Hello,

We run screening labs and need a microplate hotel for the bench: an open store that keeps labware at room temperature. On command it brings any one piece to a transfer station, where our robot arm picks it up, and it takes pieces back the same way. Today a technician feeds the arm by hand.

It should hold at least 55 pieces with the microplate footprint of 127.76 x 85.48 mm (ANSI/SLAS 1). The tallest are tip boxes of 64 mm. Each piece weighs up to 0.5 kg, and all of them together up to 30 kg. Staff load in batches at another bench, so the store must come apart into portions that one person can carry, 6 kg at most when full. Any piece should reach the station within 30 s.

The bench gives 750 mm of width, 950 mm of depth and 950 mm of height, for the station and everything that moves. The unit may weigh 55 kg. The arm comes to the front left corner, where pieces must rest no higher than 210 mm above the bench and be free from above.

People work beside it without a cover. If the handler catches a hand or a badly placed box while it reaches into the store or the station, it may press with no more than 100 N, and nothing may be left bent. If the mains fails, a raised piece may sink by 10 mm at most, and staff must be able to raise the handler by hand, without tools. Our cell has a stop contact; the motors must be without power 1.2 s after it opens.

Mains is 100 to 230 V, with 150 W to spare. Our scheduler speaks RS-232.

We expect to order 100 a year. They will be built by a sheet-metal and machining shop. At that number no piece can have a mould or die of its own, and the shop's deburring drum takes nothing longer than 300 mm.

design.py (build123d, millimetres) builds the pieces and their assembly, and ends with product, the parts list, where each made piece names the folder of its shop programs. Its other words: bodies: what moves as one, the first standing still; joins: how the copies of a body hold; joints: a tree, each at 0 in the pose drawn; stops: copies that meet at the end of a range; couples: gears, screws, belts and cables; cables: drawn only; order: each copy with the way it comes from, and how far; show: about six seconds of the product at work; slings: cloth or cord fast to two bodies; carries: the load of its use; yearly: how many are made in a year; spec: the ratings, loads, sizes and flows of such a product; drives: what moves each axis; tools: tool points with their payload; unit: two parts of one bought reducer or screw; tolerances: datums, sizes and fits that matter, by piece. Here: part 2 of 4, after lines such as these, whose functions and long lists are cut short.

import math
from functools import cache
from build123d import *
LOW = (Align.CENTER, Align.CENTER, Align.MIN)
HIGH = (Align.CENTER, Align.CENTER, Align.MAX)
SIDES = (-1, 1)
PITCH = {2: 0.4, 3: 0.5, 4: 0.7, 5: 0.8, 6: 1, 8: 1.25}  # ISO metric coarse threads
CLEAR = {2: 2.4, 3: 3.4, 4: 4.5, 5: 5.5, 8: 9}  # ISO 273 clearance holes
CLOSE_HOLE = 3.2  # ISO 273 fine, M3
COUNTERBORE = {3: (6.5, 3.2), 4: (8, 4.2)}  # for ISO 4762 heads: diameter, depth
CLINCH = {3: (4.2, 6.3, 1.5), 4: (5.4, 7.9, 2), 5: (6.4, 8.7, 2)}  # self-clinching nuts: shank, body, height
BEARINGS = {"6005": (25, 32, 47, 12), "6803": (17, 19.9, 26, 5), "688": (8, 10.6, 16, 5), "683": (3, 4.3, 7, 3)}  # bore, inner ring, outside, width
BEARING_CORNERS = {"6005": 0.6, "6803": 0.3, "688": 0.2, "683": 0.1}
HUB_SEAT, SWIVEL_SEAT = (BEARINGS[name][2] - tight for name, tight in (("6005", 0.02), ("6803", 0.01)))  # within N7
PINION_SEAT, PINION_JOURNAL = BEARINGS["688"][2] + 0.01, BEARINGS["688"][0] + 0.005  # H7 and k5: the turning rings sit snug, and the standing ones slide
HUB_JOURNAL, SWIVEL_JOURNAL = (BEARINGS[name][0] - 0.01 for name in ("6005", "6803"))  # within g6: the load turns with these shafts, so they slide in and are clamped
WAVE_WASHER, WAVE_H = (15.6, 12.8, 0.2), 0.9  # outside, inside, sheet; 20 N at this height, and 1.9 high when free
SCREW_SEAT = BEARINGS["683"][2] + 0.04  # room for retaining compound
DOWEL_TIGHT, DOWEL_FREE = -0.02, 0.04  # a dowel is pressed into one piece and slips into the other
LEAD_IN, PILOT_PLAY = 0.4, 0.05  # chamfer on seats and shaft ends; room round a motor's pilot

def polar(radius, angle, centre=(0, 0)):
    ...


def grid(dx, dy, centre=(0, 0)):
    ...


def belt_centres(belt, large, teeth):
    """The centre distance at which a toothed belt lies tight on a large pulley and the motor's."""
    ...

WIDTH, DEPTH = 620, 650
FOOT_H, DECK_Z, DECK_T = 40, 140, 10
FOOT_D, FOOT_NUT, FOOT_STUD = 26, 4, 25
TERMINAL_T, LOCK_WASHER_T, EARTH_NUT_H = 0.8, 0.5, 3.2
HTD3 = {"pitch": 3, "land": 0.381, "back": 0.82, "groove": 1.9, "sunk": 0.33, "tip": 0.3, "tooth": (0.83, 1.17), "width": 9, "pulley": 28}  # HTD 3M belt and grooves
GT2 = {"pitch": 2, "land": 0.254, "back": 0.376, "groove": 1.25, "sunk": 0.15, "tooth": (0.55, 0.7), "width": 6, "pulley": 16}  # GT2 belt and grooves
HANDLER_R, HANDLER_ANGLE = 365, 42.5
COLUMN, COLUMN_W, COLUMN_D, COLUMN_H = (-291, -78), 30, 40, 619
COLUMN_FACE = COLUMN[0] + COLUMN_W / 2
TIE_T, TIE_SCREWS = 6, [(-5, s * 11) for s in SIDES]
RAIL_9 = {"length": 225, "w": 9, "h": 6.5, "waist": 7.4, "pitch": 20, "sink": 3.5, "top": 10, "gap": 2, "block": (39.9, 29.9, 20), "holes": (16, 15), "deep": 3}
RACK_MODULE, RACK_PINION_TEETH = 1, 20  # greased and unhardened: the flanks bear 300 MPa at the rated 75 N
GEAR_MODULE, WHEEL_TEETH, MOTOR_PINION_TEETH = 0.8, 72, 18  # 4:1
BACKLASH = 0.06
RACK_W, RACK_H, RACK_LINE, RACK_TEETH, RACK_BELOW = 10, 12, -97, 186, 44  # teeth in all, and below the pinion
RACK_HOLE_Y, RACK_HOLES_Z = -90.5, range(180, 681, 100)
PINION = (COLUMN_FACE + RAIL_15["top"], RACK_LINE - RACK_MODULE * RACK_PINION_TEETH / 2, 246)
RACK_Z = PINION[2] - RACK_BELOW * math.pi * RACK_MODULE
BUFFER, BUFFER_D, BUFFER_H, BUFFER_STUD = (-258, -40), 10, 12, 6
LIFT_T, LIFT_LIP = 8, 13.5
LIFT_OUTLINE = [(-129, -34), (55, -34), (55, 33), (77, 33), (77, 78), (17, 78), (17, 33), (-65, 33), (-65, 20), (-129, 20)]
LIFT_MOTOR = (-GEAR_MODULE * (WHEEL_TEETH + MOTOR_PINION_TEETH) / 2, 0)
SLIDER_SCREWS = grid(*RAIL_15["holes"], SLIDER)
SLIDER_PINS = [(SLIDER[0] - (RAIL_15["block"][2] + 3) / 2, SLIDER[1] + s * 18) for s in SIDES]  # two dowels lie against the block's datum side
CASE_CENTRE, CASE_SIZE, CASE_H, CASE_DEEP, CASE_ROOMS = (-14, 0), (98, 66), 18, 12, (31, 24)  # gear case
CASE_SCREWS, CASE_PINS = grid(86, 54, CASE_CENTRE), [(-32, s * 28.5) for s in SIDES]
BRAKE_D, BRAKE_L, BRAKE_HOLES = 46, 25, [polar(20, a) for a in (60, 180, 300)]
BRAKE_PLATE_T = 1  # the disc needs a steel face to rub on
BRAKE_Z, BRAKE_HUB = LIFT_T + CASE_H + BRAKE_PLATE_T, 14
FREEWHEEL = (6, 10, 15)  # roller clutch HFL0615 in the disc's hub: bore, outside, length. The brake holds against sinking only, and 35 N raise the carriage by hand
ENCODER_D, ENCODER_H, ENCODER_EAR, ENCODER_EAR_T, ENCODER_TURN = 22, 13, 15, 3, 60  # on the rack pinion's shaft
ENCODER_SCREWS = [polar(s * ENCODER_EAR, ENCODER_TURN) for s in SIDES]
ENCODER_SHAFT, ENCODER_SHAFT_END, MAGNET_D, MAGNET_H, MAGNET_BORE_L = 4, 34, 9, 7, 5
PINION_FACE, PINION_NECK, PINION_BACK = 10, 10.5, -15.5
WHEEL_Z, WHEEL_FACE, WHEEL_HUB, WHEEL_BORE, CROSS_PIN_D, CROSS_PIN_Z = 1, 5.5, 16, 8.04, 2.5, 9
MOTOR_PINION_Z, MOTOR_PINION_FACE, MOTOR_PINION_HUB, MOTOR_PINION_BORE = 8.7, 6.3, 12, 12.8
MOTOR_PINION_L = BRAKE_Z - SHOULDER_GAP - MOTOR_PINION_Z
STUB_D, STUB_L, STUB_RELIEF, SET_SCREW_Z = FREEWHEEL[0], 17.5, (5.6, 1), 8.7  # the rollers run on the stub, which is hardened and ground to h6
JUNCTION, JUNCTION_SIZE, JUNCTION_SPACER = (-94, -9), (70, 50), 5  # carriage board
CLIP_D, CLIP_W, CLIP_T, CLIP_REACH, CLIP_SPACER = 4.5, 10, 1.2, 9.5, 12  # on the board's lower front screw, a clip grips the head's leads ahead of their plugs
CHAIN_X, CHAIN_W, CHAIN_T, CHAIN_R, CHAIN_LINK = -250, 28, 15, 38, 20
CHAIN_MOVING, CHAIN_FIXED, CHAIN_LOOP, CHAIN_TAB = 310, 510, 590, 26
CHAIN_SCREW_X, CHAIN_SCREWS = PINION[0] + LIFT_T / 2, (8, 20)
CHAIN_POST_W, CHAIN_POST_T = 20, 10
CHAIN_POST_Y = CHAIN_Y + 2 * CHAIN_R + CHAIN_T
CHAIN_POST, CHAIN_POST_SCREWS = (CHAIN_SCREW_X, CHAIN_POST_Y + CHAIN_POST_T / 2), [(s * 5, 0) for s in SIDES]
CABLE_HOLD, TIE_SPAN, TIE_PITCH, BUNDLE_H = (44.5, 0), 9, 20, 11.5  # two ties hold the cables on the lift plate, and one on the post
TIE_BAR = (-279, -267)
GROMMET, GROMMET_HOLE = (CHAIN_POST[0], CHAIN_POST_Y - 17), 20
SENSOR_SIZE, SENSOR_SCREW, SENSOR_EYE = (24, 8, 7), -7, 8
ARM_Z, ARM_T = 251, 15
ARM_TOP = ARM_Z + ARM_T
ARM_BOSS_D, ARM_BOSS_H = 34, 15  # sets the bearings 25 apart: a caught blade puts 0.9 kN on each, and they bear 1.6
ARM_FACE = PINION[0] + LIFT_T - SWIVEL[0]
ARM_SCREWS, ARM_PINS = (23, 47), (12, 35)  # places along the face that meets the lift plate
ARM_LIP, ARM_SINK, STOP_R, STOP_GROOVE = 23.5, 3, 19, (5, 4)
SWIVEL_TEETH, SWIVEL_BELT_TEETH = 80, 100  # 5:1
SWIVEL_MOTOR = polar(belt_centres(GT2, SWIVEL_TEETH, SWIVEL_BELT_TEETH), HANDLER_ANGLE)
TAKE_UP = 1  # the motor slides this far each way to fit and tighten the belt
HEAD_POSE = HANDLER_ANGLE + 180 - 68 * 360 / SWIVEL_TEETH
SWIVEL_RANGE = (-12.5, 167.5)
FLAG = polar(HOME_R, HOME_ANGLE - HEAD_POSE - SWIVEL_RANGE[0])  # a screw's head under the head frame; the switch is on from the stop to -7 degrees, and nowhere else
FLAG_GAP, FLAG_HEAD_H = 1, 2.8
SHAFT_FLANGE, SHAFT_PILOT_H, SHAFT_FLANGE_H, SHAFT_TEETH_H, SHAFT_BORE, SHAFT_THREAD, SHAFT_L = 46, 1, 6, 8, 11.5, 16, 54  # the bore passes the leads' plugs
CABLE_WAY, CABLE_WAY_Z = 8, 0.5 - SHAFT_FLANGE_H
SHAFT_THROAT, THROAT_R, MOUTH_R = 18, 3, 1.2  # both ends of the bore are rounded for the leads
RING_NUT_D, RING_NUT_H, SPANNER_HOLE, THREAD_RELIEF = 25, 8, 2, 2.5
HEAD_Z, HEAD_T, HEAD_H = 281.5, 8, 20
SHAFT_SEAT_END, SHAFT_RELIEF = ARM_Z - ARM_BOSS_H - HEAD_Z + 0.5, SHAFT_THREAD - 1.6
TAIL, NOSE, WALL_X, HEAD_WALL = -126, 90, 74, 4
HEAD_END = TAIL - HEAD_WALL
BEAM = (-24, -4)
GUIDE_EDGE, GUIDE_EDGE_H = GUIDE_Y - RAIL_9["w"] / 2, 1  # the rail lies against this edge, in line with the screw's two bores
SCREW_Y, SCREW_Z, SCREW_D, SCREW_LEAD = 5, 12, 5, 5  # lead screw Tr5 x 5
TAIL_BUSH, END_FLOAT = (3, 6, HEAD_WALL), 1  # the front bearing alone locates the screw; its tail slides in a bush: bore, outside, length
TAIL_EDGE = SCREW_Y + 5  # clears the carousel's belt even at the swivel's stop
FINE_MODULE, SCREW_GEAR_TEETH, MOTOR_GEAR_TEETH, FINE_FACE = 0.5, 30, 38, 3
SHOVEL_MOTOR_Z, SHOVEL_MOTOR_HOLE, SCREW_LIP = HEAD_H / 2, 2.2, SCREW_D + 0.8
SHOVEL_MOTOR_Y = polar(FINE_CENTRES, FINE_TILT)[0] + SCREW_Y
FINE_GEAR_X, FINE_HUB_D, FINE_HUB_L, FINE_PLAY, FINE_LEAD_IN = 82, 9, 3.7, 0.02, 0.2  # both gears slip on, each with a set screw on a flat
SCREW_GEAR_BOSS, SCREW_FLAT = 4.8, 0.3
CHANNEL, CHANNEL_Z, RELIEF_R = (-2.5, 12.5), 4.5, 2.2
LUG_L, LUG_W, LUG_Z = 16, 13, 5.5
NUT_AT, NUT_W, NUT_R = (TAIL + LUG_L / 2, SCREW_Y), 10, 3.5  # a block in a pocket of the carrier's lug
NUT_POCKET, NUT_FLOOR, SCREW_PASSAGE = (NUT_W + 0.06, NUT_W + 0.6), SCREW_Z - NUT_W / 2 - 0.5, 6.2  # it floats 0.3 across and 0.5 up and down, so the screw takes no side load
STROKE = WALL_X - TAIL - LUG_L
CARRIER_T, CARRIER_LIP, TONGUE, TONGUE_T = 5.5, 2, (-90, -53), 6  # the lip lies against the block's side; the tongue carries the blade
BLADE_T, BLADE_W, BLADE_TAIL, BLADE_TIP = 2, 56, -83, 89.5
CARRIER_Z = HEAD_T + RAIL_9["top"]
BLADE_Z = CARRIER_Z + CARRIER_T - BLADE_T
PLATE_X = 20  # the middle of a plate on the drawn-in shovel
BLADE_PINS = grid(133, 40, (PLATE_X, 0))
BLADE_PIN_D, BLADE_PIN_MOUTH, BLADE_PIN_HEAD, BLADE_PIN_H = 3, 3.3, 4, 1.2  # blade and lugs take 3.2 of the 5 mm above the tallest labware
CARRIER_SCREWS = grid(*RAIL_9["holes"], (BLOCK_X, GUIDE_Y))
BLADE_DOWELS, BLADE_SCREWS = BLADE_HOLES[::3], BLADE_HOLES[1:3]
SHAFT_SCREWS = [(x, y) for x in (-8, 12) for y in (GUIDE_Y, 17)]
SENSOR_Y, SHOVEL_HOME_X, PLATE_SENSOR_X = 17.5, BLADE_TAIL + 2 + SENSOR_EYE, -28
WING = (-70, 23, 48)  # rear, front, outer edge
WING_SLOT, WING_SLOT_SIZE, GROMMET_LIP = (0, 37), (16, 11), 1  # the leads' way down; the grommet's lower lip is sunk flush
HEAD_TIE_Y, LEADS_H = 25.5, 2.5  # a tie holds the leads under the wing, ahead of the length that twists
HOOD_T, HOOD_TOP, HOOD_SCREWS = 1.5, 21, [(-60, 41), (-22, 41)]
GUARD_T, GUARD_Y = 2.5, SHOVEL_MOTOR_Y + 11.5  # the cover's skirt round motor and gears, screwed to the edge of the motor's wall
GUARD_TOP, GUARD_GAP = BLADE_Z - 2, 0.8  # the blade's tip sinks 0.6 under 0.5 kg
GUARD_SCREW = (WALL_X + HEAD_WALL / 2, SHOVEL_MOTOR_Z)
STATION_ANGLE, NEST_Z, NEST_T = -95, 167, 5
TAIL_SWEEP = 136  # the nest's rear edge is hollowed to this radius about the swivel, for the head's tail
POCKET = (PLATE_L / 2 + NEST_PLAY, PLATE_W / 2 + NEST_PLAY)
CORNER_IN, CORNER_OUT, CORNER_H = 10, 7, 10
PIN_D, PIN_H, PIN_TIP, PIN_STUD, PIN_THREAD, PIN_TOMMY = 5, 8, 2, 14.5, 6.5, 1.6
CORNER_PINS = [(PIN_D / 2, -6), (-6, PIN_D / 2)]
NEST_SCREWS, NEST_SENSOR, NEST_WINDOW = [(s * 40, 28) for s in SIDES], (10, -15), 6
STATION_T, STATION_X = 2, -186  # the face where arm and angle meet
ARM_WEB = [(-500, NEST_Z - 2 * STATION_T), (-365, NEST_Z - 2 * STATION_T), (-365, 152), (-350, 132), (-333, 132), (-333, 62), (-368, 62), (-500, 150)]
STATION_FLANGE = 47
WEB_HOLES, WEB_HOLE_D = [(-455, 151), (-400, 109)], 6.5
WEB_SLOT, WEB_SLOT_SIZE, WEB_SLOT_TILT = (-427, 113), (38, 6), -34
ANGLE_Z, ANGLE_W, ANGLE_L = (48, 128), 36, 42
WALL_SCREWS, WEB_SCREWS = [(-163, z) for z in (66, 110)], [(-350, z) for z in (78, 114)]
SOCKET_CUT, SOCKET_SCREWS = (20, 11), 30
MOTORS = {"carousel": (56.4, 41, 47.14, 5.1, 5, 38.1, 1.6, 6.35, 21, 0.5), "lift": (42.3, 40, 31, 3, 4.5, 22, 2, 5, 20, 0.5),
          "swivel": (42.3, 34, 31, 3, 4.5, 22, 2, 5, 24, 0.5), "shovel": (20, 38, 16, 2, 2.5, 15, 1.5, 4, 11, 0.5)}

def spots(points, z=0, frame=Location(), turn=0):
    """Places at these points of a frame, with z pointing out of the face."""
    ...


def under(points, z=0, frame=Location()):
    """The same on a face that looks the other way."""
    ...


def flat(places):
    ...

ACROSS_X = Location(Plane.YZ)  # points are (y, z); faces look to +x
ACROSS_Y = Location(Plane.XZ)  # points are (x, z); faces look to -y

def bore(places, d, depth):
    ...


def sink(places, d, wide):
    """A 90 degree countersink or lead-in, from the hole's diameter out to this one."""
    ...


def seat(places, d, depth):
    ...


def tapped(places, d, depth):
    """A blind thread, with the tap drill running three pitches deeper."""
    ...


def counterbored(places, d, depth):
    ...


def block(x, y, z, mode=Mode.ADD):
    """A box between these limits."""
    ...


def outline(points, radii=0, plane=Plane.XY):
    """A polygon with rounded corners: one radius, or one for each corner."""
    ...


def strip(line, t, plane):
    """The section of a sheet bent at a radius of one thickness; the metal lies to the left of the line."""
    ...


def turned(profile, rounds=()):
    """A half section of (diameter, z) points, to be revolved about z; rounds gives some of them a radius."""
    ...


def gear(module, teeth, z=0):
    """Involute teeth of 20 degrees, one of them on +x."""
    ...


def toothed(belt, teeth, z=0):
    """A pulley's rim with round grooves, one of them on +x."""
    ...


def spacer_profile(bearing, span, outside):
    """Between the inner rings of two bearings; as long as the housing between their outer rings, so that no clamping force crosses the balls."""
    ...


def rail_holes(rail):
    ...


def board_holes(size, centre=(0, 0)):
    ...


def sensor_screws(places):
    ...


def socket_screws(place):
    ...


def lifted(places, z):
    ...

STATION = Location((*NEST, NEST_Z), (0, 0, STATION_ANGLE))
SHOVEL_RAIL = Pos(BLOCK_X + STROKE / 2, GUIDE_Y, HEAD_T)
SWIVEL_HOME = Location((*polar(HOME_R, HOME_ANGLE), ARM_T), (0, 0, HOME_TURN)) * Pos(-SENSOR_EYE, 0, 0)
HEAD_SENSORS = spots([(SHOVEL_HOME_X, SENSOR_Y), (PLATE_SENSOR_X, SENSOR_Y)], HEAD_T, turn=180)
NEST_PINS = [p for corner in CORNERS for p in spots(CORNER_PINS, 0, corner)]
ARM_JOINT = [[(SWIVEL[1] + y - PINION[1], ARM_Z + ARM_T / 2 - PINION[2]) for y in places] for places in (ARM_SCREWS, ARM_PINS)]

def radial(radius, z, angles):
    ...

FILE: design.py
def make_chain_post():
    with BuildPart() as post:
        Box(CHAIN_POST_W, CHAIN_POST_T, COLUMN_H, align=LOW)
        tapped(under(CHAIN_POST_SCREWS) + spots(CHAIN_POST_SCREWS, COLUMN_H), 4, 8)
        bore(spots([(0, CHAIN_FIXED - drop - DECK_Z) for drop in CHAIN_SCREWS], CHAIN_POST_T / 2, ACROSS_Y), 3, CHAIN_POST_T)
    return post.part


def make_column_tie():
    """Caps the column, carries the upper buffer and passes beside the chain to its post."""
    left, front, rear = COLUMN[0] - COLUMN_W / 2, COLUMN[1] - COLUMN_D / 2, COLUMN[1] + COLUMN_D / 2
    end, right = CHAIN_POST_Y + CHAIN_POST_T, CHAIN_POST[0] + CHAIN_POST_W / 2
    points = [(left, front), (COLUMN_FACE + RACK_W, front), (COLUMN_FACE + RACK_W, rear), (BUFFER[0] + 6, BUFFER[1] - 6), (BUFFER[0] + 6, BUFFER[1] + 6), (TIE_BAR[1], BUFFER[1] + 6),
              (TIE_BAR[1], CHAIN_POST_Y + 0.5), (right, CHAIN_POST_Y + 0.5), (right, end), (TIE_BAR[0], end), (TIE_BAR[0], BUFFER[1]), (left, rear)]
    with BuildPart() as tie:
        extrude(outline([(x - COLUMN[0], y - COLUMN[1]) for x, y in points], [1, 2, 6, 2, 2, 3.5, 3.5, 1, 1, 4, 6, 1]), TIE_T)
        bore(spots(TIE_SCREWS, TIE_T), CLEAR[5], TIE_T)
        bore(spots(CHAIN_POST_SCREWS, TIE_T, Pos(Vector(CHAIN_POST) - Vector(COLUMN))), CLEAR[4], TIE_T)
        bore(spots([BUFFER], TIE_T, Pos(-Vector(COLUMN))), 4, TIE_T)
    return tie.part


def rack_holes():
    return [(RACK_HOLE_Y - RACK_LINE, z - RACK_Z) for z in RACK_HOLES_Z]


def make_lift_rack():
    """Along z, with the pitch line on y = 0 and the teeth toward -y."""
    step, slope = math.pi * RACK_MODULE, math.tan(math.radians(20))
    gap = [(y, s * (step / 4 + BACKLASH / 2 - y * slope)) for y, s in ((-RACK_MODULE, -1), (1.25 * RACK_MODULE, -1), (1.25 * RACK_MODULE, 1), (-RACK_MODULE, 1))]
    teeth = [(y, z + k * step) for k in range(1, RACK_TEETH) for y, z in gap]
    back, top = RACK_H - RACK_MODULE, RACK_TEETH * step
    with BuildPart() as rack:
        extrude(outline([(back, 0), (-RACK_MODULE, 0), *teeth, (-RACK_MODULE, top), (back, top)], 0, Plane.YZ), RACK_W)
        bore(spots(rack_holes(), RACK_W, ACROSS_X), CLEAR[3], RACK_W)
    return rack.part


def chain_screws():
    return [(CHAIN_MOVING - drop - PINION[2], LIFT_T / 2) for drop in CHAIN_SCREWS]


def make_lift_plate():
    square, pilot = MOTORS["lift"][2], MOTORS["lift"][5]
    with BuildPart() as plate:
        extrude(outline(LIFT_OUTLINE, [3, 3, 3.5, 1, 1, 3, 3.5, 3, 3.5, 3]), LIFT_T)
        seat(spots([(0, 0)], LIFT_T), PINION_SEAT, BEARINGS["688"][3] + WAVE_H)
        bore(spots([(0, 0)], LIFT_T), LIFT_LIP, LIFT_T)
        bore(spots([LIFT_MOTOR], LIFT_T), pilot + PILOT_PLAY, LIFT_T)
        counterbored(spots([*grid(square, square, LIFT_MOTOR), *SLIDER_SCREWS], LIFT_T), 3, LIFT_T)
        bore(spots(ARM_JOINT[0], LIFT_T), CLEAR[4], LIFT_T)
        bore(spots(CASE_SCREWS, LIFT_T), 4, LIFT_T)
        bore(spots([*CASE_PINS, *ARM_JOINT[1], *SLIDER_PINS], LIFT_T), 3 + DOWEL_TIGHT, LIFT_T)
        bore(spots(board_holes(JUNCTION_SIZE, JUNCTION), LIFT_T), 3, LIFT_T)
        bore(spots(grid(TIE_SPAN, TIE_PITCH, CABLE_HOLD), LIFT_T), CLEAR[3], LIFT_T)
        tapped(spots(chain_screws(), LIFT_OUTLINE[3][0], ACROSS_X), 3, 7)
    return plate.part


def make_gear_case():
    with BuildPart() as case:
        with BuildSketch():
            with Locations(CASE_CENTRE):
                RectangleRounded(*CASE_SIZE, 5)
        extrude(amount=CASE_H)
        bore(under([(0, 0)]), 2 * CASE_ROOMS[0], CASE_DEEP)
        bore(under([LIFT_MOTOR]), 2 * CASE_ROOMS[1], CASE_DEEP)
        seat(under([(0, 0)], CASE_DEEP), PINION_SEAT, BEARINGS["688"][3])
        bore(spots([(0, 0), LIFT_MOTOR], CASE_H), LIFT_LIP, CASE_H)
        bore(spots(CASE_SCREWS, CASE_H), CLEAR[4], CASE_H)
        bore(under(CASE_PINS), 3 + DOWEL_FREE, 6)
        bore(spots(BRAKE_HOLES, CASE_H, Pos(LIFT_MOTOR)) + spots(ENCODER_SCREWS, CASE_H), 3, CASE_H - CASE_DEEP)
    return case.part


def rack_pinion_profile():
    d, w, stub, c = PINION_JOURNAL, BEARINGS["688"][3], ENCODER_SHAFT - 0.03, LEAD_IN
    tip, end = RACK_MODULE * (RACK_PINION_TEETH + 2), LIFT_T + CASE_DEEP + w
    return [(0, PINION_BACK), (tip, PINION_BACK), (tip, PINION_BACK + PINION_FACE), (PINION_NECK, PINION_BACK + PINION_FACE), (PINION_NECK, LIFT_T - w),
            (d, LIFT_T - w), (d, end - c), (d - 2 * c, end), (stub, end), (stub, ENCODER_SHAFT_END - c), (stub - 2 * c, ENCODER_SHAFT_END), (0, ENCODER_SHAFT_END)]


def make_rack_pinion():
    with BuildPart() as pinion:
        revolve(turned([(min(d, PINION_NECK), z) for d, z in rack_pinion_profile() if z != PINION_BACK + PINION_FACE]), Axis.Z)
        extrude(gear(RACK_MODULE, RACK_PINION_TEETH, PINION_BACK), PINION_FACE)
        bore(radial(WHEEL_HUB / 2, LIFT_T + CROSS_PIN_Z, [90]), CROSS_PIN_D + DOWEL_TIGHT, WHEEL_HUB)
    return pinion.part


def wheel_profile(tip):
    return [(WHEEL_BORE, 0), (PINION_NECK, 0), (PINION_NECK, WHEEL_Z), (tip, WHEEL_Z), (tip, WHEEL_Z + WHEEL_FACE), (WHEEL_HUB, WHEEL_Z + WHEEL_FACE),
            (WHEEL_HUB, CASE_DEEP - 0.5), (PINION_NECK, CASE_DEEP - 0.5), (PINION_NECK, CASE_DEEP), (WHEEL_BORE, CASE_DEEP)]


def make_lift_wheel():
    """Acetal, since PTFE teeth would creep under the carriage's weight"""
    with BuildPart() as wheel:
        extrude(gear(GEAR_MODULE, WHEEL_TEETH, WHEEL_Z), WHEEL_FACE)
        bore(spots([(0, 0)], CASE_DEEP), WHEEL_HUB, CASE_DEEP)
        revolve(turned(wheel_profile(2 * WHEEL_HUB)), Axis.Z)
        bore(radial(WHEEL_HUB / 2, CROSS_PIN_Z, [90]), CROSS_PIN_D, WHEEL_HUB)
    return wheel.part


def motor_pinion_profile(tip, stub=STUB_D):
    d, top, c, (relief, w) = MOTORS["lift"][7], MOTOR_PINION_L + STUB_L, LEAD_IN, STUB_RELIEF
    return [(0, MOTOR_PINION_BORE), (d, MOTOR_PINION_BORE), (d, 0), (tip, 0), (tip, MOTOR_PINION_FACE), (MOTOR_PINION_HUB, MOTOR_PINION_FACE), (MOTOR_PINION_HUB, MOTOR_PINION_L),
            (relief, MOTOR_PINION_L), (relief, MOTOR_PINION_L + w), (stub, MOTOR_PINION_L + w), (stub, top - c - (stub - STUB_D) / 2), (STUB_D - 2 * c, top), (0, top)]


def make_motor_pinion():
    """Its stub carries the freewheel in the brake's disc."""
    with BuildPart() as pinion:
        extrude(gear(GEAR_MODULE, MOTOR_PINION_TEETH), MOTOR_PINION_FACE)
        bore(under([(0, 0)]), MOTORS["lift"][7], MOTOR_PINION_FACE)
        revolve(turned(motor_pinion_profile(MOTOR_PINION_HUB - 1)), Axis.Z)
        bore(radial(MOTOR_PINION_HUB / 2, SET_SCREW_Z, [0]), 3, MOTOR_PINION_HUB / 2 - 1)
    return pinion.part


def make_brake_plate():
    with BuildPart() as plate:
        Cylinder(BRAKE_D / 2, BRAKE_PLATE_T, align=LOW)
        bore(spots([(0, 0)], BRAKE_PLATE_T), LIFT_LIP, BRAKE_PLATE_T)
        bore(spots(BRAKE_HOLES, BRAKE_PLATE_T), CLEAR[3], BRAKE_PLATE_T)
    return plate.part


# ---- Swivel
def swivel_motor_screws():
    return flat(spots(grid(MOTORS["swivel"][2], MOTORS["swivel"][2]), 0, Location((*SWIVEL_MOTOR, 0), (0, 0, HANDLER_ANGLE))))


def swivel_motor_slots():
    """Places, width and depth: for the pilot, the screws' heads and their shanks."""
    return [([SWIVEL_MOTOR], MOTORS["swivel"][5] + 0.2, ARM_T), (swivel_motor_screws(), COUNTERBORE[3][0], ARM_SINK), (swivel_motor_screws(), CLEAR[3], ARM_T)]


def make_swivel_arm():
    points = [*flat(spots([(-20, -25), (71, -25), (71, 25), (53, 25)], 0, Rot(0, 0, HANDLER_ANGLE)))]
    points += [(ARM_FACE, points[-1][1]), (ARM_FACE, -12)]
    with BuildPart() as arm:
        extrude(outline(points, [14, 5, 5, 6, 1, 6]), ARM_T)
        Cylinder(ARM_BOSS_D / 2, ARM_BOSS_H, align=HIGH)
        seat(spots([(0, 0)], ARM_T) + under([(0, 0)], -ARM_BOSS_H), SWIVEL_SEAT, BEARINGS["6803"][3])
        bore(spots([(0, 0)], ARM_T), ARM_LIP, ARM_T + ARM_BOSS_H)
        for places, width, depth in swivel_motor_slots():
            with BuildSketch(Plane.XY.offset(ARM_T)):
                with Locations(*places):
                    SlotCenterToCenter(2 * TAKE_UP, width, rotation=HANDLER_ANGLE)
            extrude(amount=-depth, mode=Mode.SUBTRACT)
        with BuildSketch(Plane.XY.offset(ARM_T)):  # the ends of this groove stop the head
            SlotArc(CenterArc((0, 0), STOP_R, HEAD_POSE + 180 + SWIVEL_RANGE[0], SWIVEL_RANGE[1] - SWIVEL_RANGE[0], mode=Mode.PRIVATE), STOP_GROOVE[0])
        extrude(amount=-STOP_GROOVE[1], mode=Mode.SUBTRACT)
        tapped(sensor_screws([SWIVEL_HOME]), 3, 6)
        tapped(under([(y, ARM_T / 2) for y in ARM_SCREWS], ARM_FACE, ACROSS_X), 4, 9.5)
        bore(under([(y, ARM_T / 2) for y in ARM_PINS], ARM_FACE, ACROSS_X), 3 + DOWEL_FREE, 6)
    return arm.part


def swivel_shaft_profile(rim):
    d, neck = SWIVEL_JOURNAL, BEARINGS["6803"][1]
    teeth, shoulder, flange = -SHAFT_FLANGE_H - SHAFT_TEETH_H, ARM_TOP - HEAD_Z, SHAFT_FLANGE - 0.04
    end, relief, c = SHAFT_SEAT_END, SHAFT_RELIEF, LEAD_IN
    return [(SHAFT_BORE, -SHAFT_L), (relief, -SHAFT_L), (SHAFT_THREAD, 0.8 - SHAFT_L), (SHAFT_THREAD, end - THREAD_RELIEF), (relief, end - THREAD_RELIEF), (relief, end), (SHAFT_THREAD, end), (d, end + (d - SHAFT_THREAD) / 2),
            (d, shoulder), (neck, shoulder), (neck, teeth), (rim, teeth), (rim, -SHAFT_FLANGE_H), (flange, -SHAFT_FLANGE_H), (flange, SHAFT_PILOT_H - c),
            (flange - 2 * c, SHAFT_PILOT_H), (SHAFT_THROAT, SHAFT_PILOT_H), (SHAFT_THROAT, CABLE_WAY_Z), (SHAFT_BORE, CABLE_WAY_Z)]


def make_swivel_shaft():
    """Hollow shaft, pulley and flange; the head's leads pass the bore and the groove in the flange."""
    with BuildPart() as shaft:
        extrude(toothed(GT2, SWIVEL_TEETH, -SHAFT_FLANGE_H), -SHAFT_TEETH_H)
        bore(spots([(0, 0)]), SHAFT_FLANGE / 2, SHAFT_L)
        revolve(turned(swivel_shaft_profile(SHAFT_FLANGE + 1), {(SHAFT_BORE, CABLE_WAY_Z): THROAT_R, (SHAFT_BORE, -SHAFT_L): MOUTH_R}), Axis.Z)
        block((-CABLE_WAY / 2, CABLE_WAY / 2), (0, SHAFT_FLANGE), (CABLE_WAY_Z, SHAFT_PILOT_H), Mode.SUBTRACT)
        tapped(spots(SHAFT_SCREWS, SHAFT_PILOT_H), 3, 7.5)
        bore(spots([(-STOP_R, 0)], SHAFT_PILOT_H), 4 + DOWEL_TIGHT, SHAFT_L)
    return shaft.part


def swivel_spacer_profile():
    return spacer_profile("6803", ARM_T + ARM_BOSS_H, BEARINGS["6803"][1])


def make_swivel_spacer():
    with BuildPart() as spacer:
        revolve(turned(swivel_spacer_profile()), Axis.Z)
    return spacer.part


def ring_nut_profile():
    c, nose = LEAD_IN, BEARINGS["6803"][1]
    return [(SHAFT_THREAD, -RING_NUT_H), (RING_NUT_D - 2 * c, -RING_NUT_H), (RING_NUT_D, c - RING_NUT_H), (RING_NUT_D, -1), (nose, -1), (nose, 0), (SHAFT_THREAD, 0)]


def spanner_holes():
    return [(s * (RING_NUT_D + SHAFT_THREAD) / 4, 0) for s in SIDES]


def make_ring_nut():
    with BuildPart() as nut:
        revolve(turned(ring_nut_profile()), Axis.Z)
        bore(under(spanner_holes(), -RING_NUT_H), SPANNER_HOLE, 4)
    return nut.part


# ---- Head and shovel
def shovel_motor_screws():
    return grid(MOTORS["shovel"][2], MOTORS["shovel"][2], (SHOVEL_MOTOR_Y, SHOVEL_MOTOR_Z))


def make_head_frame():
    """One piece with the rail's edge and the two walls that carry the lead screw."""
    front, edge, wall = WALL_X + HEAD_WALL, GUARD_Y, SCREW_Y - LUG_W / 2
    bay = SHOVEL_MOTOR_Y - 10.5
    points = [(HEAD_END, BEAM[0]), (NOSE - 4, BEAM[0]), (NOSE, BEAM[0] + 4), (NOSE, BEAM[1]), (front, BEAM[1]), (front, edge), (WALL_X, edge), (WALL_X, bay), (WING[1], bay),
              (WING[1], WING[2]), (WING[0], WING[2]), (WING[0], 24), (-102, 24), (-113, TAIL_EDGE), (HEAD_END, TAIL_EDGE)]
    with BuildPart() as frame:
        extrude(outline(points, [0, 0, 0, 0, RELIEF_R, 0, 0, 0, RELIEF_R, 3, 3, 4, 3, 4, 0]), HEAD_T)
        block((TAIL, WALL_X), CHANNEL, (CHANNEL_Z, HEAD_T), Mode.SUBTRACT)
        bore(spots([(TAIL + RELIEF_R, CHANNEL[0]), (WALL_X - RELIEF_R, CHANNEL[0])], HEAD_T), 2 * RELIEF_R, HEAD_T - CHANNEL_Z)  # reliefs for the corners of lug and motor
        bore(spots([(WALL_X - RELIEF_R, bay)], HEAD_T), 2 * RELIEF_R, HEAD_T)
        block((WALL_X, front), (wall, edge), (0, HEAD_H))
        block((HEAD_END, TAIL), (wall, TAIL_EDGE), (0, HEAD_H))
        block((HEAD_END, NOSE - 4), (BEAM[0], GUIDE_EDGE), (HEAD_T, HEAD_T + GUIDE_EDGE_H))
        bore(under([(0, 0)]), SHAFT_FLANGE, SHAFT_PILOT_H)
        for more, depth in ((0, HEAD_T), (2 * GROMMET_LIP, GROMMET_LIP)):
            with BuildSketch():
                with Locations(WING_SLOT):
                    SlotOverall(WING_SLOT_SIZE[0] + more, WING_SLOT_SIZE[1] + more, rotation=90)
            extrude(amount=depth, mode=Mode.SUBTRACT)
        bore(spots([(s * TIE_SPAN / 2, HEAD_TIE_Y) for s in SIDES], HEAD_T), CLEAR[3], HEAD_T)
        counterbored(spots(SHAFT_SCREWS, HEAD_T), 3, HEAD_T)
        bore(spots(rail_holes(RAIL_9), 0, SHOVEL_RAIL) + sensor_screws(HEAD_SENSORS) + spots(HOOD_SCREWS, HEAD_T), 3, HEAD_T)
        bore(spots([FLAG], HEAD_T), 4, HEAD_T)
        bore(spots([(SCREW_Y, SCREW_Z)], TAIL, ACROSS_X), TAIL_BUSH[1], HEAD_WALL)
        bore(spots([(SCREW_Y, SCREW_Z)], front, ACROSS_X), SCREW_SEAT, BEARINGS["683"][3])
        bore(spots([(SCREW_Y, SCREW_Z)], front, ACROSS_X), SCREW_LIP, HEAD_WALL)
        bore(spots([(SHOVEL_MOTOR_Y, SHOVEL_MOTOR_Z)], front, ACROSS_X), MOTORS["shovel"][5] + PILOT_PLAY, HEAD_WALL)
        bore(spots(shovel_motor_screws(), front, ACROSS_X), SHOVEL_MOTOR_HOLE, HEAD_WALL)
        bore(under([GUARD_SCREW], -edge, ACROSS_Y), 2, edge - SHOVEL_MOTOR_Y)
    return frame.part


def make_head_cover():
    """Hides the leads on the wing, and the motor and its gears at the nose."""
    inner, side, nose = BLADE_W / 2 + 1.5, GUARD_Y, FINE_GEAR_X + FINE_FACE + GUARD_GAP
    (rear, front, edge), t, g = WING, HOOD_T, GUARD_T
    with BuildPart() as cover:
        extrude(outline([(rear, inner), (front + 2, inner), (front + 2, edge), (rear, edge)], [0, 0, 3, 3], Plane.XY.offset(HEAD_T)), HOOD_TOP - HEAD_T)
        block((rear + t, front + 2), (inner, edge - t), (HEAD_T, HOOD_TOP - t), Mode.SUBTRACT)
        guard = [(front + 0.5, edge - 1), (front + 0.5, side), (nose, side), (nose, BEAM[1] + 1.5), (nose + g, BEAM[1] + 1.5), (nose + g, side + g), (front + 0.5 + g, side + g), (front + 0.5 + g, edge - 1)]
        extrude(outline(guard, [0, 1, 1, 0, 0, 1 + g, 2, 0]), GUARD_TOP)
        bore(under([GUARD_SCREW], -side - g, ACROSS_Y), CLEAR[2], g)
        with Locations(*spots(HOOD_SCREWS, HEAD_T)):
            Cylinder(5.8, HOOD_TOP - HEAD_T, align=LOW)
        bore(spots(HOOD_SCREWS, HOOD_TOP), 3.5, HOOD_TOP - HEAD_T)
        bore(spots(HOOD_SCREWS, HOOD_TOP), 6.5, HOOD_TOP - HEAD_T - 6)
    return cover.part


def make_shovel_carrier():
    """Its roof lies on the rail's block, and its lug meets the head's two walls at the ends of the stroke; a caught blade leaves 130 MPa in the roof."""
    lug, left, right = (SCREW_Y - LUG_W / 2, SCREW_Y + LUG_W / 2), BEAM[0] - CARRIER_LIP, BEAM[1] + 0.5
    roof = [(TAIL, left), (BLADE_TAIL - 0.5, left), (BLADE_TAIL - 0.5, right), (TAIL + LUG_L, right), (TAIL + LUG_L, lug[1]), (TAIL, lug[1])]
    tongue = [(TAIL, left), (TONGUE[1], left), (TONGUE[1], right), (TONGUE[0], right), (TONGUE[0], BEAM[0]), (TAIL, BEAM[0])]
    with BuildPart() as carrier:
        extrude(outline(roof, [0, 0, 0, RELIEF_R, 0, 0], Plane.XY.offset(CARRIER_Z)), CARRIER_T)
        extrude(outline(tongue, [0, 3, 3, 0, RELIEF_R, 0], Plane.XY.offset(BLADE_Z - TONGUE_T)), TONGUE_T)
        block((TAIL, TAIL + LUG_L), lug, (LUG_Z, CARRIER_Z))
        bore(spots(CARRIER_SCREWS, CARRIER_Z + CARRIER_T), CLEAR[3], CARRIER_T)
        bore(spots(BLADE_SCREWS, BLADE_Z), 3, TONGUE_T)
        bore(spots(BLADE_DOWELS, BLADE_Z), 3 + DOWEL_TIGHT, TONGUE_T)
        with BuildSketch(Plane.XY.offset(NUT_FLOOR)):
            with Locations(NUT_AT):
                RectangleRounded(*NUT_POCKET, NUT_R)
        extrude(amount=CARRIER_Z + CARRIER_T - NUT_FLOOR, mode=Mode.SUBTRACT)
        bore(under([(SCREW_Y, SCREW_Z)], TAIL, ACROSS_X), SCREW_PASSAGE, LUG_L)
    return carrier.part


def make_shovel():
    """Spring strip, free for 142 mm beyond the carrier's tongue; caught at its tip, it takes 80 N at most, which leaves 310 MPa."""
    half = BLADE_W / 2
    with BuildPart() as shovel:
        extrude(outline([(BLADE_TAIL, -half), (BLADE_TIP, -half), (BLADE_TIP, half), (BLADE_TAIL, half)], 4), BLADE_T)
        bore(spots(BLADE_SCREWS, BLADE_T), CLEAR[3], BLADE_T)
        bore(spots(BLADE_DOWELS, BLADE_T), 3 + DOWEL_FREE, BLADE_T)
        bore(spots(BLADE_PINS, BLADE_T), BLADE_PIN_D, BLADE_T)
        sink(spots(BLADE_PINS, BLADE_T), BLADE_PIN_D, BLADE_PIN_MOUTH)
        bore(spots([(PLATE_SENSOR_X - SENSOR_EYE, SENSOR_Y)], BLADE_T), 7, BLADE_T)
    return shovel.part

def lug_profile():
    shank, end = BLADE_PIN_D + 0.03, 0.1 - BLADE_T
    return [(0, end), (shank, end), (shank, 0), (BLADE_PIN_HEAD, 0), (BLADE_PIN_HEAD, 0.2), (BLADE_PIN_HEAD - 2, BLADE_PIN_H), (0, BLADE_PIN_H)]


def make_shovel_lug():
    """Its cone centres a plate that stands up to 1.5 mm off."""
    with BuildPart() as lug:
        revolve(turned(lug_profile()), Axis.Z)
    return lug.part


def fine_gear_profile(shaft, tip, end=-FINE_HUB_L):
    """Teeth above z = 0 and the hub below; a boss runs on from the hub to this end."""
    d, c = shaft + FINE_PLAY, FINE_LEAD_IN
    boss = [(SCREW_GEAR_BOSS, end), (SCREW_GEAR_BOSS, -FINE_HUB_L)] if end < -FINE_HUB_L else []
    return [(d, end + c), (d + 2 * c, end), *boss, (FINE_HUB_D, -FINE_HUB_L), (FINE_HUB_D, 0), (tip, 0), (tip, FINE_FACE), (d, FINE_FACE)]


def screw_gear_profile(tip):
    return fine_gear_profile(BEARINGS["683"][0], tip, WALL_X + HEAD_WALL - FINE_GEAR_X)


def motor_gear_profile(tip):
    return fine_gear_profile(MOTORS["shovel"][7], tip)


def fine_gear(teeth, profile):
    with BuildPart() as wheel:
        extrude(gear(FINE_MODULE, teeth), FINE_FACE)
        bore(spots([(0, 0)], FINE_FACE), FINE_HUB_D, FINE_FACE)
        revolve(turned(profile(FINE_HUB_D + 2)), Axis.Z)
        bore(radial(FINE_HUB_D / 2, -FINE_HUB_L / 2, [0]), 2, FINE_HUB_D / 2)
    return wheel.part


def make_screw_gear():
    """Its boss bears on the front bearing's inner ring."""
    return fine_gear(SCREW_GEAR_TEETH, screw_gear_profile)


def make_motor_gear():
    return fine_gear(MOTOR_GEAR_TEETH, motor_gear_profile)


# ---- Transfer station
def make_station_angle():
    """Upright slots set the nest's height, level ones its reach."""
    wall = -DEPTH / 2
    with BuildPart() as angle:
        extrude(strip([(STATION_X + ANGLE_W, wall), (STATION_X, wall), (STATION_X, wall - ANGLE_L)], STATION_T, Plane.XY.offset(ANGLE_Z[0])), ANGLE_Z[1] - ANGLE_Z[0])
        with BuildSketch(Plane.XZ.offset(-wall)):
            with Locations(*WALL_SCREWS):
                SlotCenterToCenter(8, CLEAR[4], rotation=90)
        extrude(amount=STATION_T, mode=Mode.SUBTRACT)
        with BuildSketch(Plane.YZ.offset(STATION_X)):
            with Locations(*WEB_SCREWS):
                SlotCenterToCenter(8, CLEAR[4])
        extrude(amount=STATION_T, mode=Mode.SUBTRACT)
    return angle.part


def make_station_arm():
    front, rear = ARM_WEB[0][0], ARM_WEB[1][0]
    with BuildPart() as arm:
        extrude(outline(ARM_WEB, [0, 0, 4, 4, 3, 3, 6, 3], Plane.YZ.offset(STATION_X)), -STATION_T)
        extrude(strip([(STATION_X, NEST_Z - 3 * STATION_T), (STATION_X, NEST_Z), (STATION_X - STATION_FLANGE, NEST_Z)], STATION_T, Plane.XZ.offset(-rear)), rear - front)
        bore(spots(WEB_SCREWS, STATION_X, ACROSS_X), CLINCH[4][0], STATION_T)
        bore(spots(WEB_HOLES, STATION_X, ACROSS_X), WEB_HOLE_D, STATION_T)
        with BuildSketch(Plane.YZ.offset(STATION_X)):
            with Locations(WEB_SLOT):
                SlotOverall(*WEB_SLOT_SIZE, rotation=WEB_SLOT_TILT)
        extrude(amount=-STATION_T, mode=Mode.SUBTRACT)
        with BuildSketch(Plane.XY.offset(NEST_Z)):
            with Locations(*flat(spots(NEST_SCREWS, 0, STATION))):
                SlotCenterToCenter(6, CLEAR[4])
        extrude(amount=-STATION_T, mode=Mode.SUBTRACT)
    return arm.part


def make_nest_plate():
    with BuildPart() as plate:
        with BuildSketch():
            RectangleRounded(2 * (POCKET[0] + CORNER_OUT), 2 * (POCKET[1] + CORNER_OUT), 2)
            with Locations((-PLATE_X - STROKE, 0)):
                Circle(TAIL_SWEEP, mode=Mode.SUBTRACT)
        extrude(amount=NEST_T)
        bore(NEST_PINS + sensor_screws(spots([NEST_SENSOR], NEST_T)), 3, NEST_T)
        bore(spots(NEST_SCREWS, NEST_T), 4, NEST_T)
        bore(spots([(NEST_SENSOR[0] + SENSOR_EYE, NEST_SENSOR[1])], NEST_T), NEST_WINDOW, NEST_T)
    return plate.part


def make_nest_corner():
    with BuildPart() as corner:
        with BuildSketch():
            with Locations(((CORNER_OUT - CORNER_IN) / 2, (CORNER_OUT - CORNER_IN) / 2)):
                RectangleRounded(CORNER_IN + CORNER_OUT, CORNER_IN + CORNER_OUT, 2)
        extrude(amount=CORNER_H)
        bore(spots(CORNER_PINS, CORNER_H), CLOSE_HOLE, CORNER_H)
    return corner.part


def pin_profile():
    return [(0, -PIN_STUD), (2.2, -PIN_STUD), (3, 0.4 - PIN_STUD), (3, 0), (PIN_D, 0), (PIN_D, PIN_H / 2), (PIN_TIP, PIN_H), (0, PIN_H)]


def make_nest_pin():
    with BuildPart() as pin:
        revolve(turned(pin_profile()), Axis.Z)
        bore(radial(PIN_D / 2, PIN_H / 4, [0]), PIN_TOMMY, PIN_D)  # for a tommy bar
    return pin.part


# ---- Bought parts
def key_socket(z, across, deep):
    with BuildSketch(Plane.XY.offset(z)) as sketch:
        RegularPolygon(across / 2, 6, major_radius=False)
    extrude(sketch.sketch, -deep, mode=Mode.SUBTRACT)


@cache
def cap_screw(d, length):
    head, key = {2: (3.8, 1.5), 3: (5.5, 2.5), 4: (7, 3), 5: (8.5, 4), 8: (13, 6)}[d]
    with BuildPart() as screw:
        revolve(turned([(0, -length), (0.78 * d, -length), (d, 0.11 * d - length), (d, 0), (head, 0), (head, 0.9 * d), (head - 0.2 * d, d), (0, d)]), Axis.Z)
        key_socket(d, key, 0.55 * d)
    return screw.part


@cache
def button_screw(d, length):
    head, key, h = 1.9 * d, {3: 2, 4: 2.5, 5: 3}[d], 0.55 * d
    with BuildPart() as screw:
        revolve(turned([(0, -length), (0.78 * d, -length), (d, 0.11 * d - length), (d, 0), (head, 0), (head, 0.15 * h), (0.9 * head, 0.4 * h), (0.42 * head, h), (0, h)]), Axis.Z)
        key_socket(h, key, 0.6 * h)
    return screw.part


@cache
def countersunk_screw(d, length):
    with BuildPart() as screw:
        revolve(turned([(0, -length), (0.8 * d, -length), (d, 0.1 * d - length), (d, -0.62 * d), (2.24 * d, 0), (0, 0)]), Axis.Z)
        key_socket(0, 2, 0.44 * d)
    return screw.part


@cache
def set_screw(d, length):
    with BuildPart() as screw:
        revolve(turned([(0, -length), (0.77 * d, -length), (d, 0.12 * d - length), (d, 0), (0, 0)]), Axis.Z)
        key_socket(0, d / 2, 0.39 * length)
    return screw.part


@cache
def dowel(d, length):
    with BuildPart() as pin:
        Cylinder(d / 2, length, align=LOW)
        chamfer(pin.edges().filter_by(GeomType.CIRCLE), 0.1 * d)
    return pin.part


@cache
def sleeve(inside, outside, length):
    with BuildPart() as ring:
        Cylinder(outside / 2, length, align=LOW)
        Cylinder(inside / 2, length, align=LOW, mode=Mode.SUBTRACT)
    return ring.part


@cache
def hexagon_nut(d, across, h):
    with BuildPart() as nut:
        with BuildSketch():
            RegularPolygon(across / 2, 6, major_radius=False)
            Circle(d / 2, mode=Mode.SUBTRACT)
        extrude(amount=h)
    return nut.part


def flag_screw():
    with BuildPart() as screw:
        with BuildSketch():
            RegularPolygon(7 / 2, 6, major_radius=False)
        extrude(amount=FLAG_HEAD_H)
        revolve(turned([(0, -12), (3.1, -12), (4, -11.5), (4, 0), (0, 0)]), Axis.Z)
    return screw.part


def wave_washer():
    outside, inside, t = WAVE_WASHER
    wave = (WAVE_H - t) / 2
    rims = [Edge.make_spline([(*polar(d / 2, a), wave + wave * math.cos(math.radians(3 * a))) for a in range(0, 360, 10)], periodic=True) for d in (inside, outside)]
    with BuildPart() as washer:
        extrude(Face.make_surface_from_curves(*rims), amount=t, dir=(0, 0, 1))
    return washer.part


def lock_nut():
    with BuildPart() as nut:
        add(hexagon_nut(4, 7, 3.2))
        revolve(turned([(4, 3.2), (6.6, 3.2), (5.6, 5), (4, 5)]), Axis.Z)
    return nut.part


@cache
def clinch_nut(d):
    shank, body, h = CLINCH[d]
    with BuildPart() as nut:
        revolve(turned([(d, -0.9), (shank, -0.9), (shank, 0), (body, 0), (body, h), (d, h)]), Axis.Z)
    return nut.part


def inner_ring(name):
    (d, ring, _, w), c = BEARINGS[name], BEARING_CORNERS[name]
    with BuildPart() as inner:
        revolve(turned([(d + 2 * c, 0), (ring, 0), (ring, w), (d + 2 * c, w), (d, w - c), (d, c)]), Axis.Z)
    return inner.part


def outer_ring(name):
    _, ring, d, w = BEARINGS[name]
    race, c = d - (ring - BEARINGS[name][0]), BEARING_CORNERS[name]
    with BuildPart() as outer:
        revolve(turned([(race, 0), (d - 2 * c, 0), (d, c), (d, w - c), (d - 2 * c, w), (race, w), (race, w - 0.3), (ring + 0.1, w - 0.3), (ring + 0.1, 0.3), (race, 0.3)]), Axis.Z)
    return outer.part


def stepper_body(name):
    """The flange lies on z = 0, the body below; the socket for the lead is at +x, and the smallest has none."""
    side, length, square, hole, deep, pilot, boss, shaft = MOTORS[name][:8]
    with BuildPart() as body:
        Box(side, side, length, align=HIGH)
        chamfer(body.edges().filter_by(Axis.Z), 0.09 * side)
        for z in (0.15 * side, length - 0.22 * side):  # seams of the end caps
            with BuildSketch(Plane.XY.offset(-z)):
                Rectangle(side, side)
                RectangleRounded(side - 0.8, side - 0.8, 0.17 * side, mode=Mode.SUBTRACT)
            extrude(amount=-0.5, mode=Mode.SUBTRACT)
        Cylinder(pilot / 2, boss, align=LOW)
        bore(spots([(0, 0)], boss), shaft + 0.2, boss + length - 4)
        bore(spots(grid(square, square)), hole, deep)
        if hole not in PITCH:  # through holes, with room for the screws behind the flange
            with BuildSketch(Plane.XY.offset(-deep)):
                with GridLocations(square + 4, square + 4, 2, 2):
                    RectangleRounded(13.6, 13.6, 4.8)
            extrude(amount=deep - length, mode=Mode.SUBTRACT)
        if side > 20:
            block((side / 2 - 1, side / 2 + 4), (-6, 6), (1 - length, 7.5 - length))
    return body.part


def stepper_shaft(name):
    length, d, out, cut = MOTORS[name][1], *MOTORS[name][7:]
    with BuildPart() as shaft:
        revolve(turned([(0, 4.2 - length), (d, 4.2 - length), (d, out - 0.3), (d - 0.6, out), (0, out)]), Axis.Z)
        if cut:
            block((d / 2 - cut, d), (-d, d), (max(out - 15, 3), out), Mode.SUBTRACT)
    return shaft.part


PULLEYS = {"carousel": (HTD3, 18, 8, 32, 1.5, 11, 4), "swivel": (GT2, 13, 6, 13, 1, 7, 3)}  # belt, hub, hub length, flange, flange thickness, face, set screw


def motor_pulley(name):
    belt, hub, hub_l, flange, t, face, screw = PULLEYS[name]
    with BuildPart() as pulley:
        Cylinder(hub / 2, hub_l, align=LOW)
        with Locations((0, 0, hub_l), (0, 0, hub_l + t + face)):
            Cylinder(flange / 2, t, align=LOW)
        extrude(toothed(belt, belt["pulley"], hub_l + t), face)
        bore(under([(0, 0)]), MOTORS[name][7], hub_l + face + 2 * t)
        bore(radial(hub / 2, hub_l / 2, [0]), screw, hub / 2 - 1)
    return pulley.part


def timing_belt(belt, large, teeth):
    """Round the large pulley at the origin and the motor's pulley on +x, with its width centred on z = 0."""
    pitch, land, (half, deep) = belt["pitch"], -belt["land"], belt["tooth"]
    r1, r2, c = large * pitch / math.tau, belt["pulley"] * pitch / math.tau, belt_centres(belt, large, teeth)
    leave = math.acos((r1 - r2) / c)
    wrap, run, length = r1 * (math.pi - leave), c * math.sin(leave), teeth * pitch

    def point(s, h):  # s along the pitch line from -x, h outside it
        s = (s + length / 2) % length - length / 2
        side, s = math.copysign(1, s), abs(s)
        if s <= wrap:
            x, y = polar(r1 + h, 180 - math.degrees(s / r1))
        elif s <= wrap + run:
            x, y = polar(s - wrap, math.degrees(leave) - 90, polar(r1 + h, math.degrees(leave)))
        else:
            x, y = polar(r2 + h, math.degrees((length / 2 - s) / r2), (c, 0))
        return x, side * y

    back = [point(s, belt["back"]) for s in (-wrap, 0, wrap, wrap + run, length / 2, -wrap - run)]
    outside = [Edge.make_three_point_arc(*back[:3]), Edge.make_line(*back[2:4]), Edge.make_three_point_arc(*back[3:]), Edge.make_line(back[5], back[0])]
    inside = []
    for s in range(0, length, pitch):
        inside.append(Edge.make_three_point_arc(point(s - half, land), point(s, land - deep), point(s + half, land)))
        inside.append(Edge.make_line(point(s + half, land), point(s + pitch - half, land)))
    with BuildPart() as loop:
        extrude(Face(Wire(outside), [Wire(inside)]), belt["width"] / 2, both=True)
    return loop.part


def rail_section(rail, play):
    w, n, h = rail["w"] / 2 + play, rail["waist"] / 2 + play, rail["h"]
    half = [(w, -play), (w, 0.45 * h), (n, 0.58 * h), (n, 0.68 * h), (w, 0.8 * h), (w, h + play)]
    return outline([*half, *[(-y, z) for y, z in half[::-1]]], 0, Plane.YZ)


def profile_rail(rail):
    with BuildPart() as bar:
        extrude(rail_section(rail, 0), rail["length"] / 2, both=True)
        bore(spots(rail_holes(rail), rail["h"]), 3.5, rail["h"])
        bore(spots(rail_holes(rail), rail["h"]), 6, rail["sink"])
    return bar.part


def rail_block(rail):
    length, steel, w = rail["block"]
    with BuildPart() as slider:
        block((-steel / 2, steel / 2), (-w / 2, w / 2), (rail["gap"], rail["top"]))
        block((-length / 2, length / 2), (0.3 - w / 2, w / 2 - 0.3), (rail["gap"], rail["top"] - 0.5))
        extrude(rail_section(rail, 0.05), length, both=True, mode=Mode.SUBTRACT)
        bore(spots(grid(*rail["holes"]), rail["top"]), 3, rail["deep"])
    return slider.part


def lead_screw():
    journal, front, end = BEARINGS["683"][0], WALL_X + HEAD_WALL - BEARINGS["683"][3], FINE_GEAR_X + FINE_FACE
    tail, rear = TAIL_BUSH[0] - 0.03, TAIL + END_FLOAT
    with BuildPart() as screw:
        revolve(turned([(0, HEAD_END), (tail - 0.4, HEAD_END), (tail, HEAD_END + 0.2), (tail, rear), (4.2, rear), (SCREW_D, rear + 0.4), (SCREW_D, front - 0.4), (4.2, front),
                        (journal, front), (journal, end - 0.2), (journal - 0.4, end), (0, end)]), Axis.Z)
        block((journal / 2 - SCREW_FLAT, journal), (-journal, journal), (FINE_GEAR_X - FINE_HUB_L, end), Mode.SUBTRACT)
    return screw.part


def block_nut():
    """The thread runs along x."""
    with BuildPart() as nut:
        with BuildSketch():
            RectangleRounded(NUT_W, NUT_W, NUT_R)
        extrude(amount=NUT_W / 2, both=True)
        chamfer(nut.faces().filter_by(Axis.Z).edges(), LEAD_IN)
        bore(radial(NUT_W / 2, 0, [0]), SCREW_D + 0.1, NUT_W)
    return nut.part


def pressed_bush(inside, outside, length):
    """Sold oversize, for a bore of the nominal size."""
    with BuildPart() as bush:
        add(sleeve(inside, outside + 0.02, length))
        chamfer(bush.edges().filter_by(GeomType.CIRCLE), 0.2)
    return bush.part


def brake_body():
    with BuildPart() as body:
        revolve(turned([(34, 0), (BRAKE_D, 0), (BRAKE_D, BRAKE_L - 0.5), (BRAKE_D - 1, BRAKE_L), (BRAKE_HUB + 1, BRAKE_L), (BRAKE_HUB + 1, 4), (34, 4)]), Axis.Z)
        bore(spots(BRAKE_HOLES, BRAKE_L), 3.2, BRAKE_L)
    return body.part


def brake_rotor():
    _, d, length = FREEWHEEL
    with BuildPart() as rotor:
        revolve(turned([(d, 0), (33, 0), (33, 3.8), (BRAKE_HUB, 3.8), (BRAKE_HUB, length), (d, length)]), Axis.Z)
    return rotor.part


def encoder_body():
    """Stands on z = 0 over its magnet; the lead leaves at -y."""
    with BuildPart() as body:
        Cylinder(ENCODER_D / 2, ENCODER_H, align=LOW)
        chamfer(body.edges().group_by(Axis.Z)[-1], 0.8)
        with BuildSketch():
            SlotCenterToCenter(2 * ENCODER_EAR, 7, rotation=ENCODER_TURN)
        extrude(amount=ENCODER_EAR_T)
        bore(under([(0, 0)]), MAGNET_D + 3, ENCODER_H - 2)
        bore(spots(ENCODER_SCREWS, ENCODER_EAR_T), CLOSE_HOLE, ENCODER_EAR_T)
    return body.part


def encoder_magnet():
    """A cap that sits on the shaft's end, at z = 0."""
    with BuildPart() as hub:
        with Locations((0, 0, -MAGNET_BORE_L)):
            Cylinder(MAGNET_D / 2, MAGNET_H, align=LOW)
        bore(spots([(0, 0)]), ENCODER_SHAFT, MAGNET_BORE_L)
    return hub.part


def p_clip():
    """Drawn shut, with its screw on z and its loop along y, toward -x."""
    with BuildPart() as clip:
        with BuildSketch(Plane.XZ):
            with Locations((-CLIP_REACH, 0)):
                Rectangle(CLIP_REACH + 4, 2 * CLIP_T, align=Align.MIN)
            with Locations((-CLIP_REACH, CLIP_T + CLIP_D / 2)):
                Circle(CLIP_T + CLIP_D / 2)
                Circle(CLIP_D / 2, mode=Mode.SUBTRACT)
        extrude(amount=CLIP_W / 2, both=True)
        fillet(clip.edges().filter_by(Axis.Z).group_by(Axis.X)[-1], 4)
        bore(spots([(0, 0)], 2 * CLIP_T), CLEAR[3], 2 * CLIP_T)
    return clip.part


def cable_tie(length, width):
    """Drawn shut round a rectangle, with its head at +y."""
    with BuildPart() as tie:
        with BuildSketch():
            RectangleRounded(length + 2, width + 2, 1)
            Rectangle(length, width, mode=Mode.SUBTRACT)
        extrude(amount=1.25, both=True)
        block((-2.5, 2.5), (width / 2, width / 2 + 3.6), (-2.35, 2.35))
    return tie.part


def cable_chain():
    """Lies in the y-z plane: the moving leg's outer face on y = 0, the fixed leg behind it."""
    outer, far = CHAIN_R + CHAIN_T / 2, 2 * CHAIN_R + CHAIN_T

    def band(t):
        a, b = (CHAIN_T - t) / 2, (CHAIN_T + t) / 2
        points = [(a, CHAIN_MOVING), (b, CHAIN_MOVING), (b, CHAIN_LOOP + outer - b), (far - b, CHAIN_LOOP + outer - b), (far - b, CHAIN_FIXED), (far - a, CHAIN_FIXED),
                  (far - a, CHAIN_LOOP + outer - a), (a, CHAIN_LOOP + outer - a)]
        return outline(points, [0, 0, outer - b - 0.01, outer - b - 0.01, 0, 0, outer - a - 0.01, outer - a - 0.01], Plane.YZ)

    links = [Location((0, CHAIN_T / 2, z)) for z in range(CHAIN_MOVING + CHAIN_LINK // 2, CHAIN_LOOP, CHAIN_LINK)]
    links += [Location((0, far - CHAIN_T / 2, z)) for z in range(CHAIN_FIXED + CHAIN_LINK // 2, CHAIN_LOOP, CHAIN_LINK)]
    links += [Location((0, outer, CHAIN_LOOP), (a, 0, 0)) * Pos(0, CHAIN_R, 0) for a in range(15, 180, 30)]
    with BuildPart() as chain:
        extrude(band(CHAIN_T), CHAIN_W / 2, both=True)
        extrude(band(CHAIN_T - 4), CHAIN_W / 2 - 3, both=True, mode=Mode.SUBTRACT)
        with Locations(*links):  # gaps between the crossbars
            Box(CHAIN_W - 6, CHAIN_T + 4, 8, mode=Mode.SUBTRACT)
        for y, z in ((0, CHAIN_MOVING), (far - 2, CHAIN_FIXED)):
            block((-CHAIN_W / 2, CHAIN_W / 2), (y, y + 2), (z - CHAIN_TAB, z))
            bore(spots([(CHAIN_SCREW_X - CHAIN_X, z - drop) for drop in CHAIN_SCREWS], -y, ACROSS_Y), CLEAR[3], 2)
    return chain.part


def levelling_foot():
    top = FOOT_H - FOOT_NUT
    with BuildPart() as foot:
        revolve(turned([(0, 0), (FOOT_D - 3, 0), (FOOT_D - 3, 3), (FOOT_D, 3), (FOOT_D, top - 2), (FOOT_D - 2, top - 1), (8, top - 1), (8, top + FOOT_STUD), (0, top + FOOT_STUD)]), Axis.Z)
    return foot.part


def rubber_buffer():
    with BuildPart() as buffer:
        Cylinder(BUFFER_D / 2, BUFFER_H, align=LOW)
        Cylinder(2, BUFFER_STUD, align=HIGH)
    return buffer.part


def flat_sensor():
    """Its lead leaves at -x; it looks up from the eye near +x."""
    with BuildPart() as sensor:
        Box(*SENSOR_SIZE, align=LOW)
        bore(spots([(SENSOR_SCREW, 0)], SENSOR_SIZE[2]), 3.2, SENSOR_SIZE[2])
        bore(spots([(SENSOR_EYE, 0)], SENSOR_SIZE[2]), 4, 0.4)
    return sensor.part


def barrel_sensor():
    with BuildPart() as sensor:
        Cylinder(4, 36, align=HIGH)
        bore(spots([(0, 0)]), 5, 0.4)
    return sensor.part


def panel_socket():
    with BuildPart() as socket:
        with BuildSketch():
            RectangleRounded(SOCKET_SCREWS + 8, 14, 2)
        extrude(amount=2)
        with BuildSketch(Plane.XY.offset(8)):
            RectangleRounded(SOCKET_CUT[0] - 1, SOCKET_CUT[1] - 1, 3.5)
        extrude(amount=-20)
        bore(lifted(socket_screws(Location()), 2), CLEAR[3], 2)
    return socket.part


def cable_plug(length, h):
    """A low hood whose lead leaves at +x."""
    with BuildPart() as plug:
        with BuildSketch(Plane.XY.offset(4)):
            with Locations((length / 2 - 17, 0)):
                RectangleRounded(length, 17, 3)
        extrude(amount=h - 4)
        chamfer(plug.edges().group_by(Axis.Z)[-1], 1.5)
        with BuildSketch(Plane.XY.offset(8)):
            RectangleRounded(SOCKET_CUT[0] - 1.04, SOCKET_CUT[1] - 1.04, 3.48)  # grips the socket
        extrude(amount=-4, mode=Mode.SUBTRACT)
    return plug.part


def stop_terminal():
    """Pluggable terminal of 5.08 mm pitch, two poles; its mouth looks to +y."""
    with BuildPart() as terminal:
        block((-6.1, 6.1), (-2, 10), (0, 8.6))
        block((-5.08, 5.08), (1.7, 10), (1, 7.6), Mode.SUBTRACT)
    return terminal.part


def stop_plug():
    """A wire link joins its two screw clamps; a stop contact is wired in the link's place."""
    with BuildPart() as plug:
        block((-5.1, 5.1), (1.7, 10), (0.98, 7.62))  # grips the terminal
        block((-5.1, 5.1), (10, 20), (0.3, 15))
        bore(spots([(s * 2.54, 15.5) for s in SIDES], 15), 3.8, 2)
        with BuildSketch(Plane.XY.offset(4)):
            with Locations((0, 20)):
                SlotOverall(16, 7, rotation=90)
                SlotOverall(12, 3, rotation=90, mode=Mode.SUBTRACT)
        extrude(amount=2)
    return plug.part


def grommet():
    with BuildPart() as ring:
        revolve(turned([(16, -DECK_T - 1.5), (23, -DECK_T - 1.5), (23, -DECK_T), (GROMMET_HOLE, -DECK_T), (GROMMET_HOLE, 0), (24, 0), (24, 2), (16, 2)]), Axis.Z)
    return ring.part


def oval_grommet():
    length, width = WING_SLOT_SIZE
    with BuildPart() as ring:
        for z, h, more in ((0, GROMMET_LIP, 2 * GROMMET_LIP), (0, HEAD_T, 0), (HEAD_T, GROMMET_LIP, 2 * GROMMET_LIP)):
            with BuildSketch(Plane.XY.offset(z)):
                SlotOverall(length + more, width + more, rotation=90)
                SlotOverall(length - width + CABLE_WAY, CABLE_WAY, rotation=90, mode=Mode.SUBTRACT)
            extrude(amount=h)
    return ring.part


def ring_terminal():
    with BuildPart() as terminal:
        Cylinder(4, TERMINAL_T, align=LOW)
        block((0, 8), (-2, 2), (0, TERMINAL_T))
        block((7, 17), (-2.2, 2.2), (0, 4.4))
        bore(spots([(0, 0)], TERMINAL_T), 4.3, TERMINAL_T)
    return terminal.part
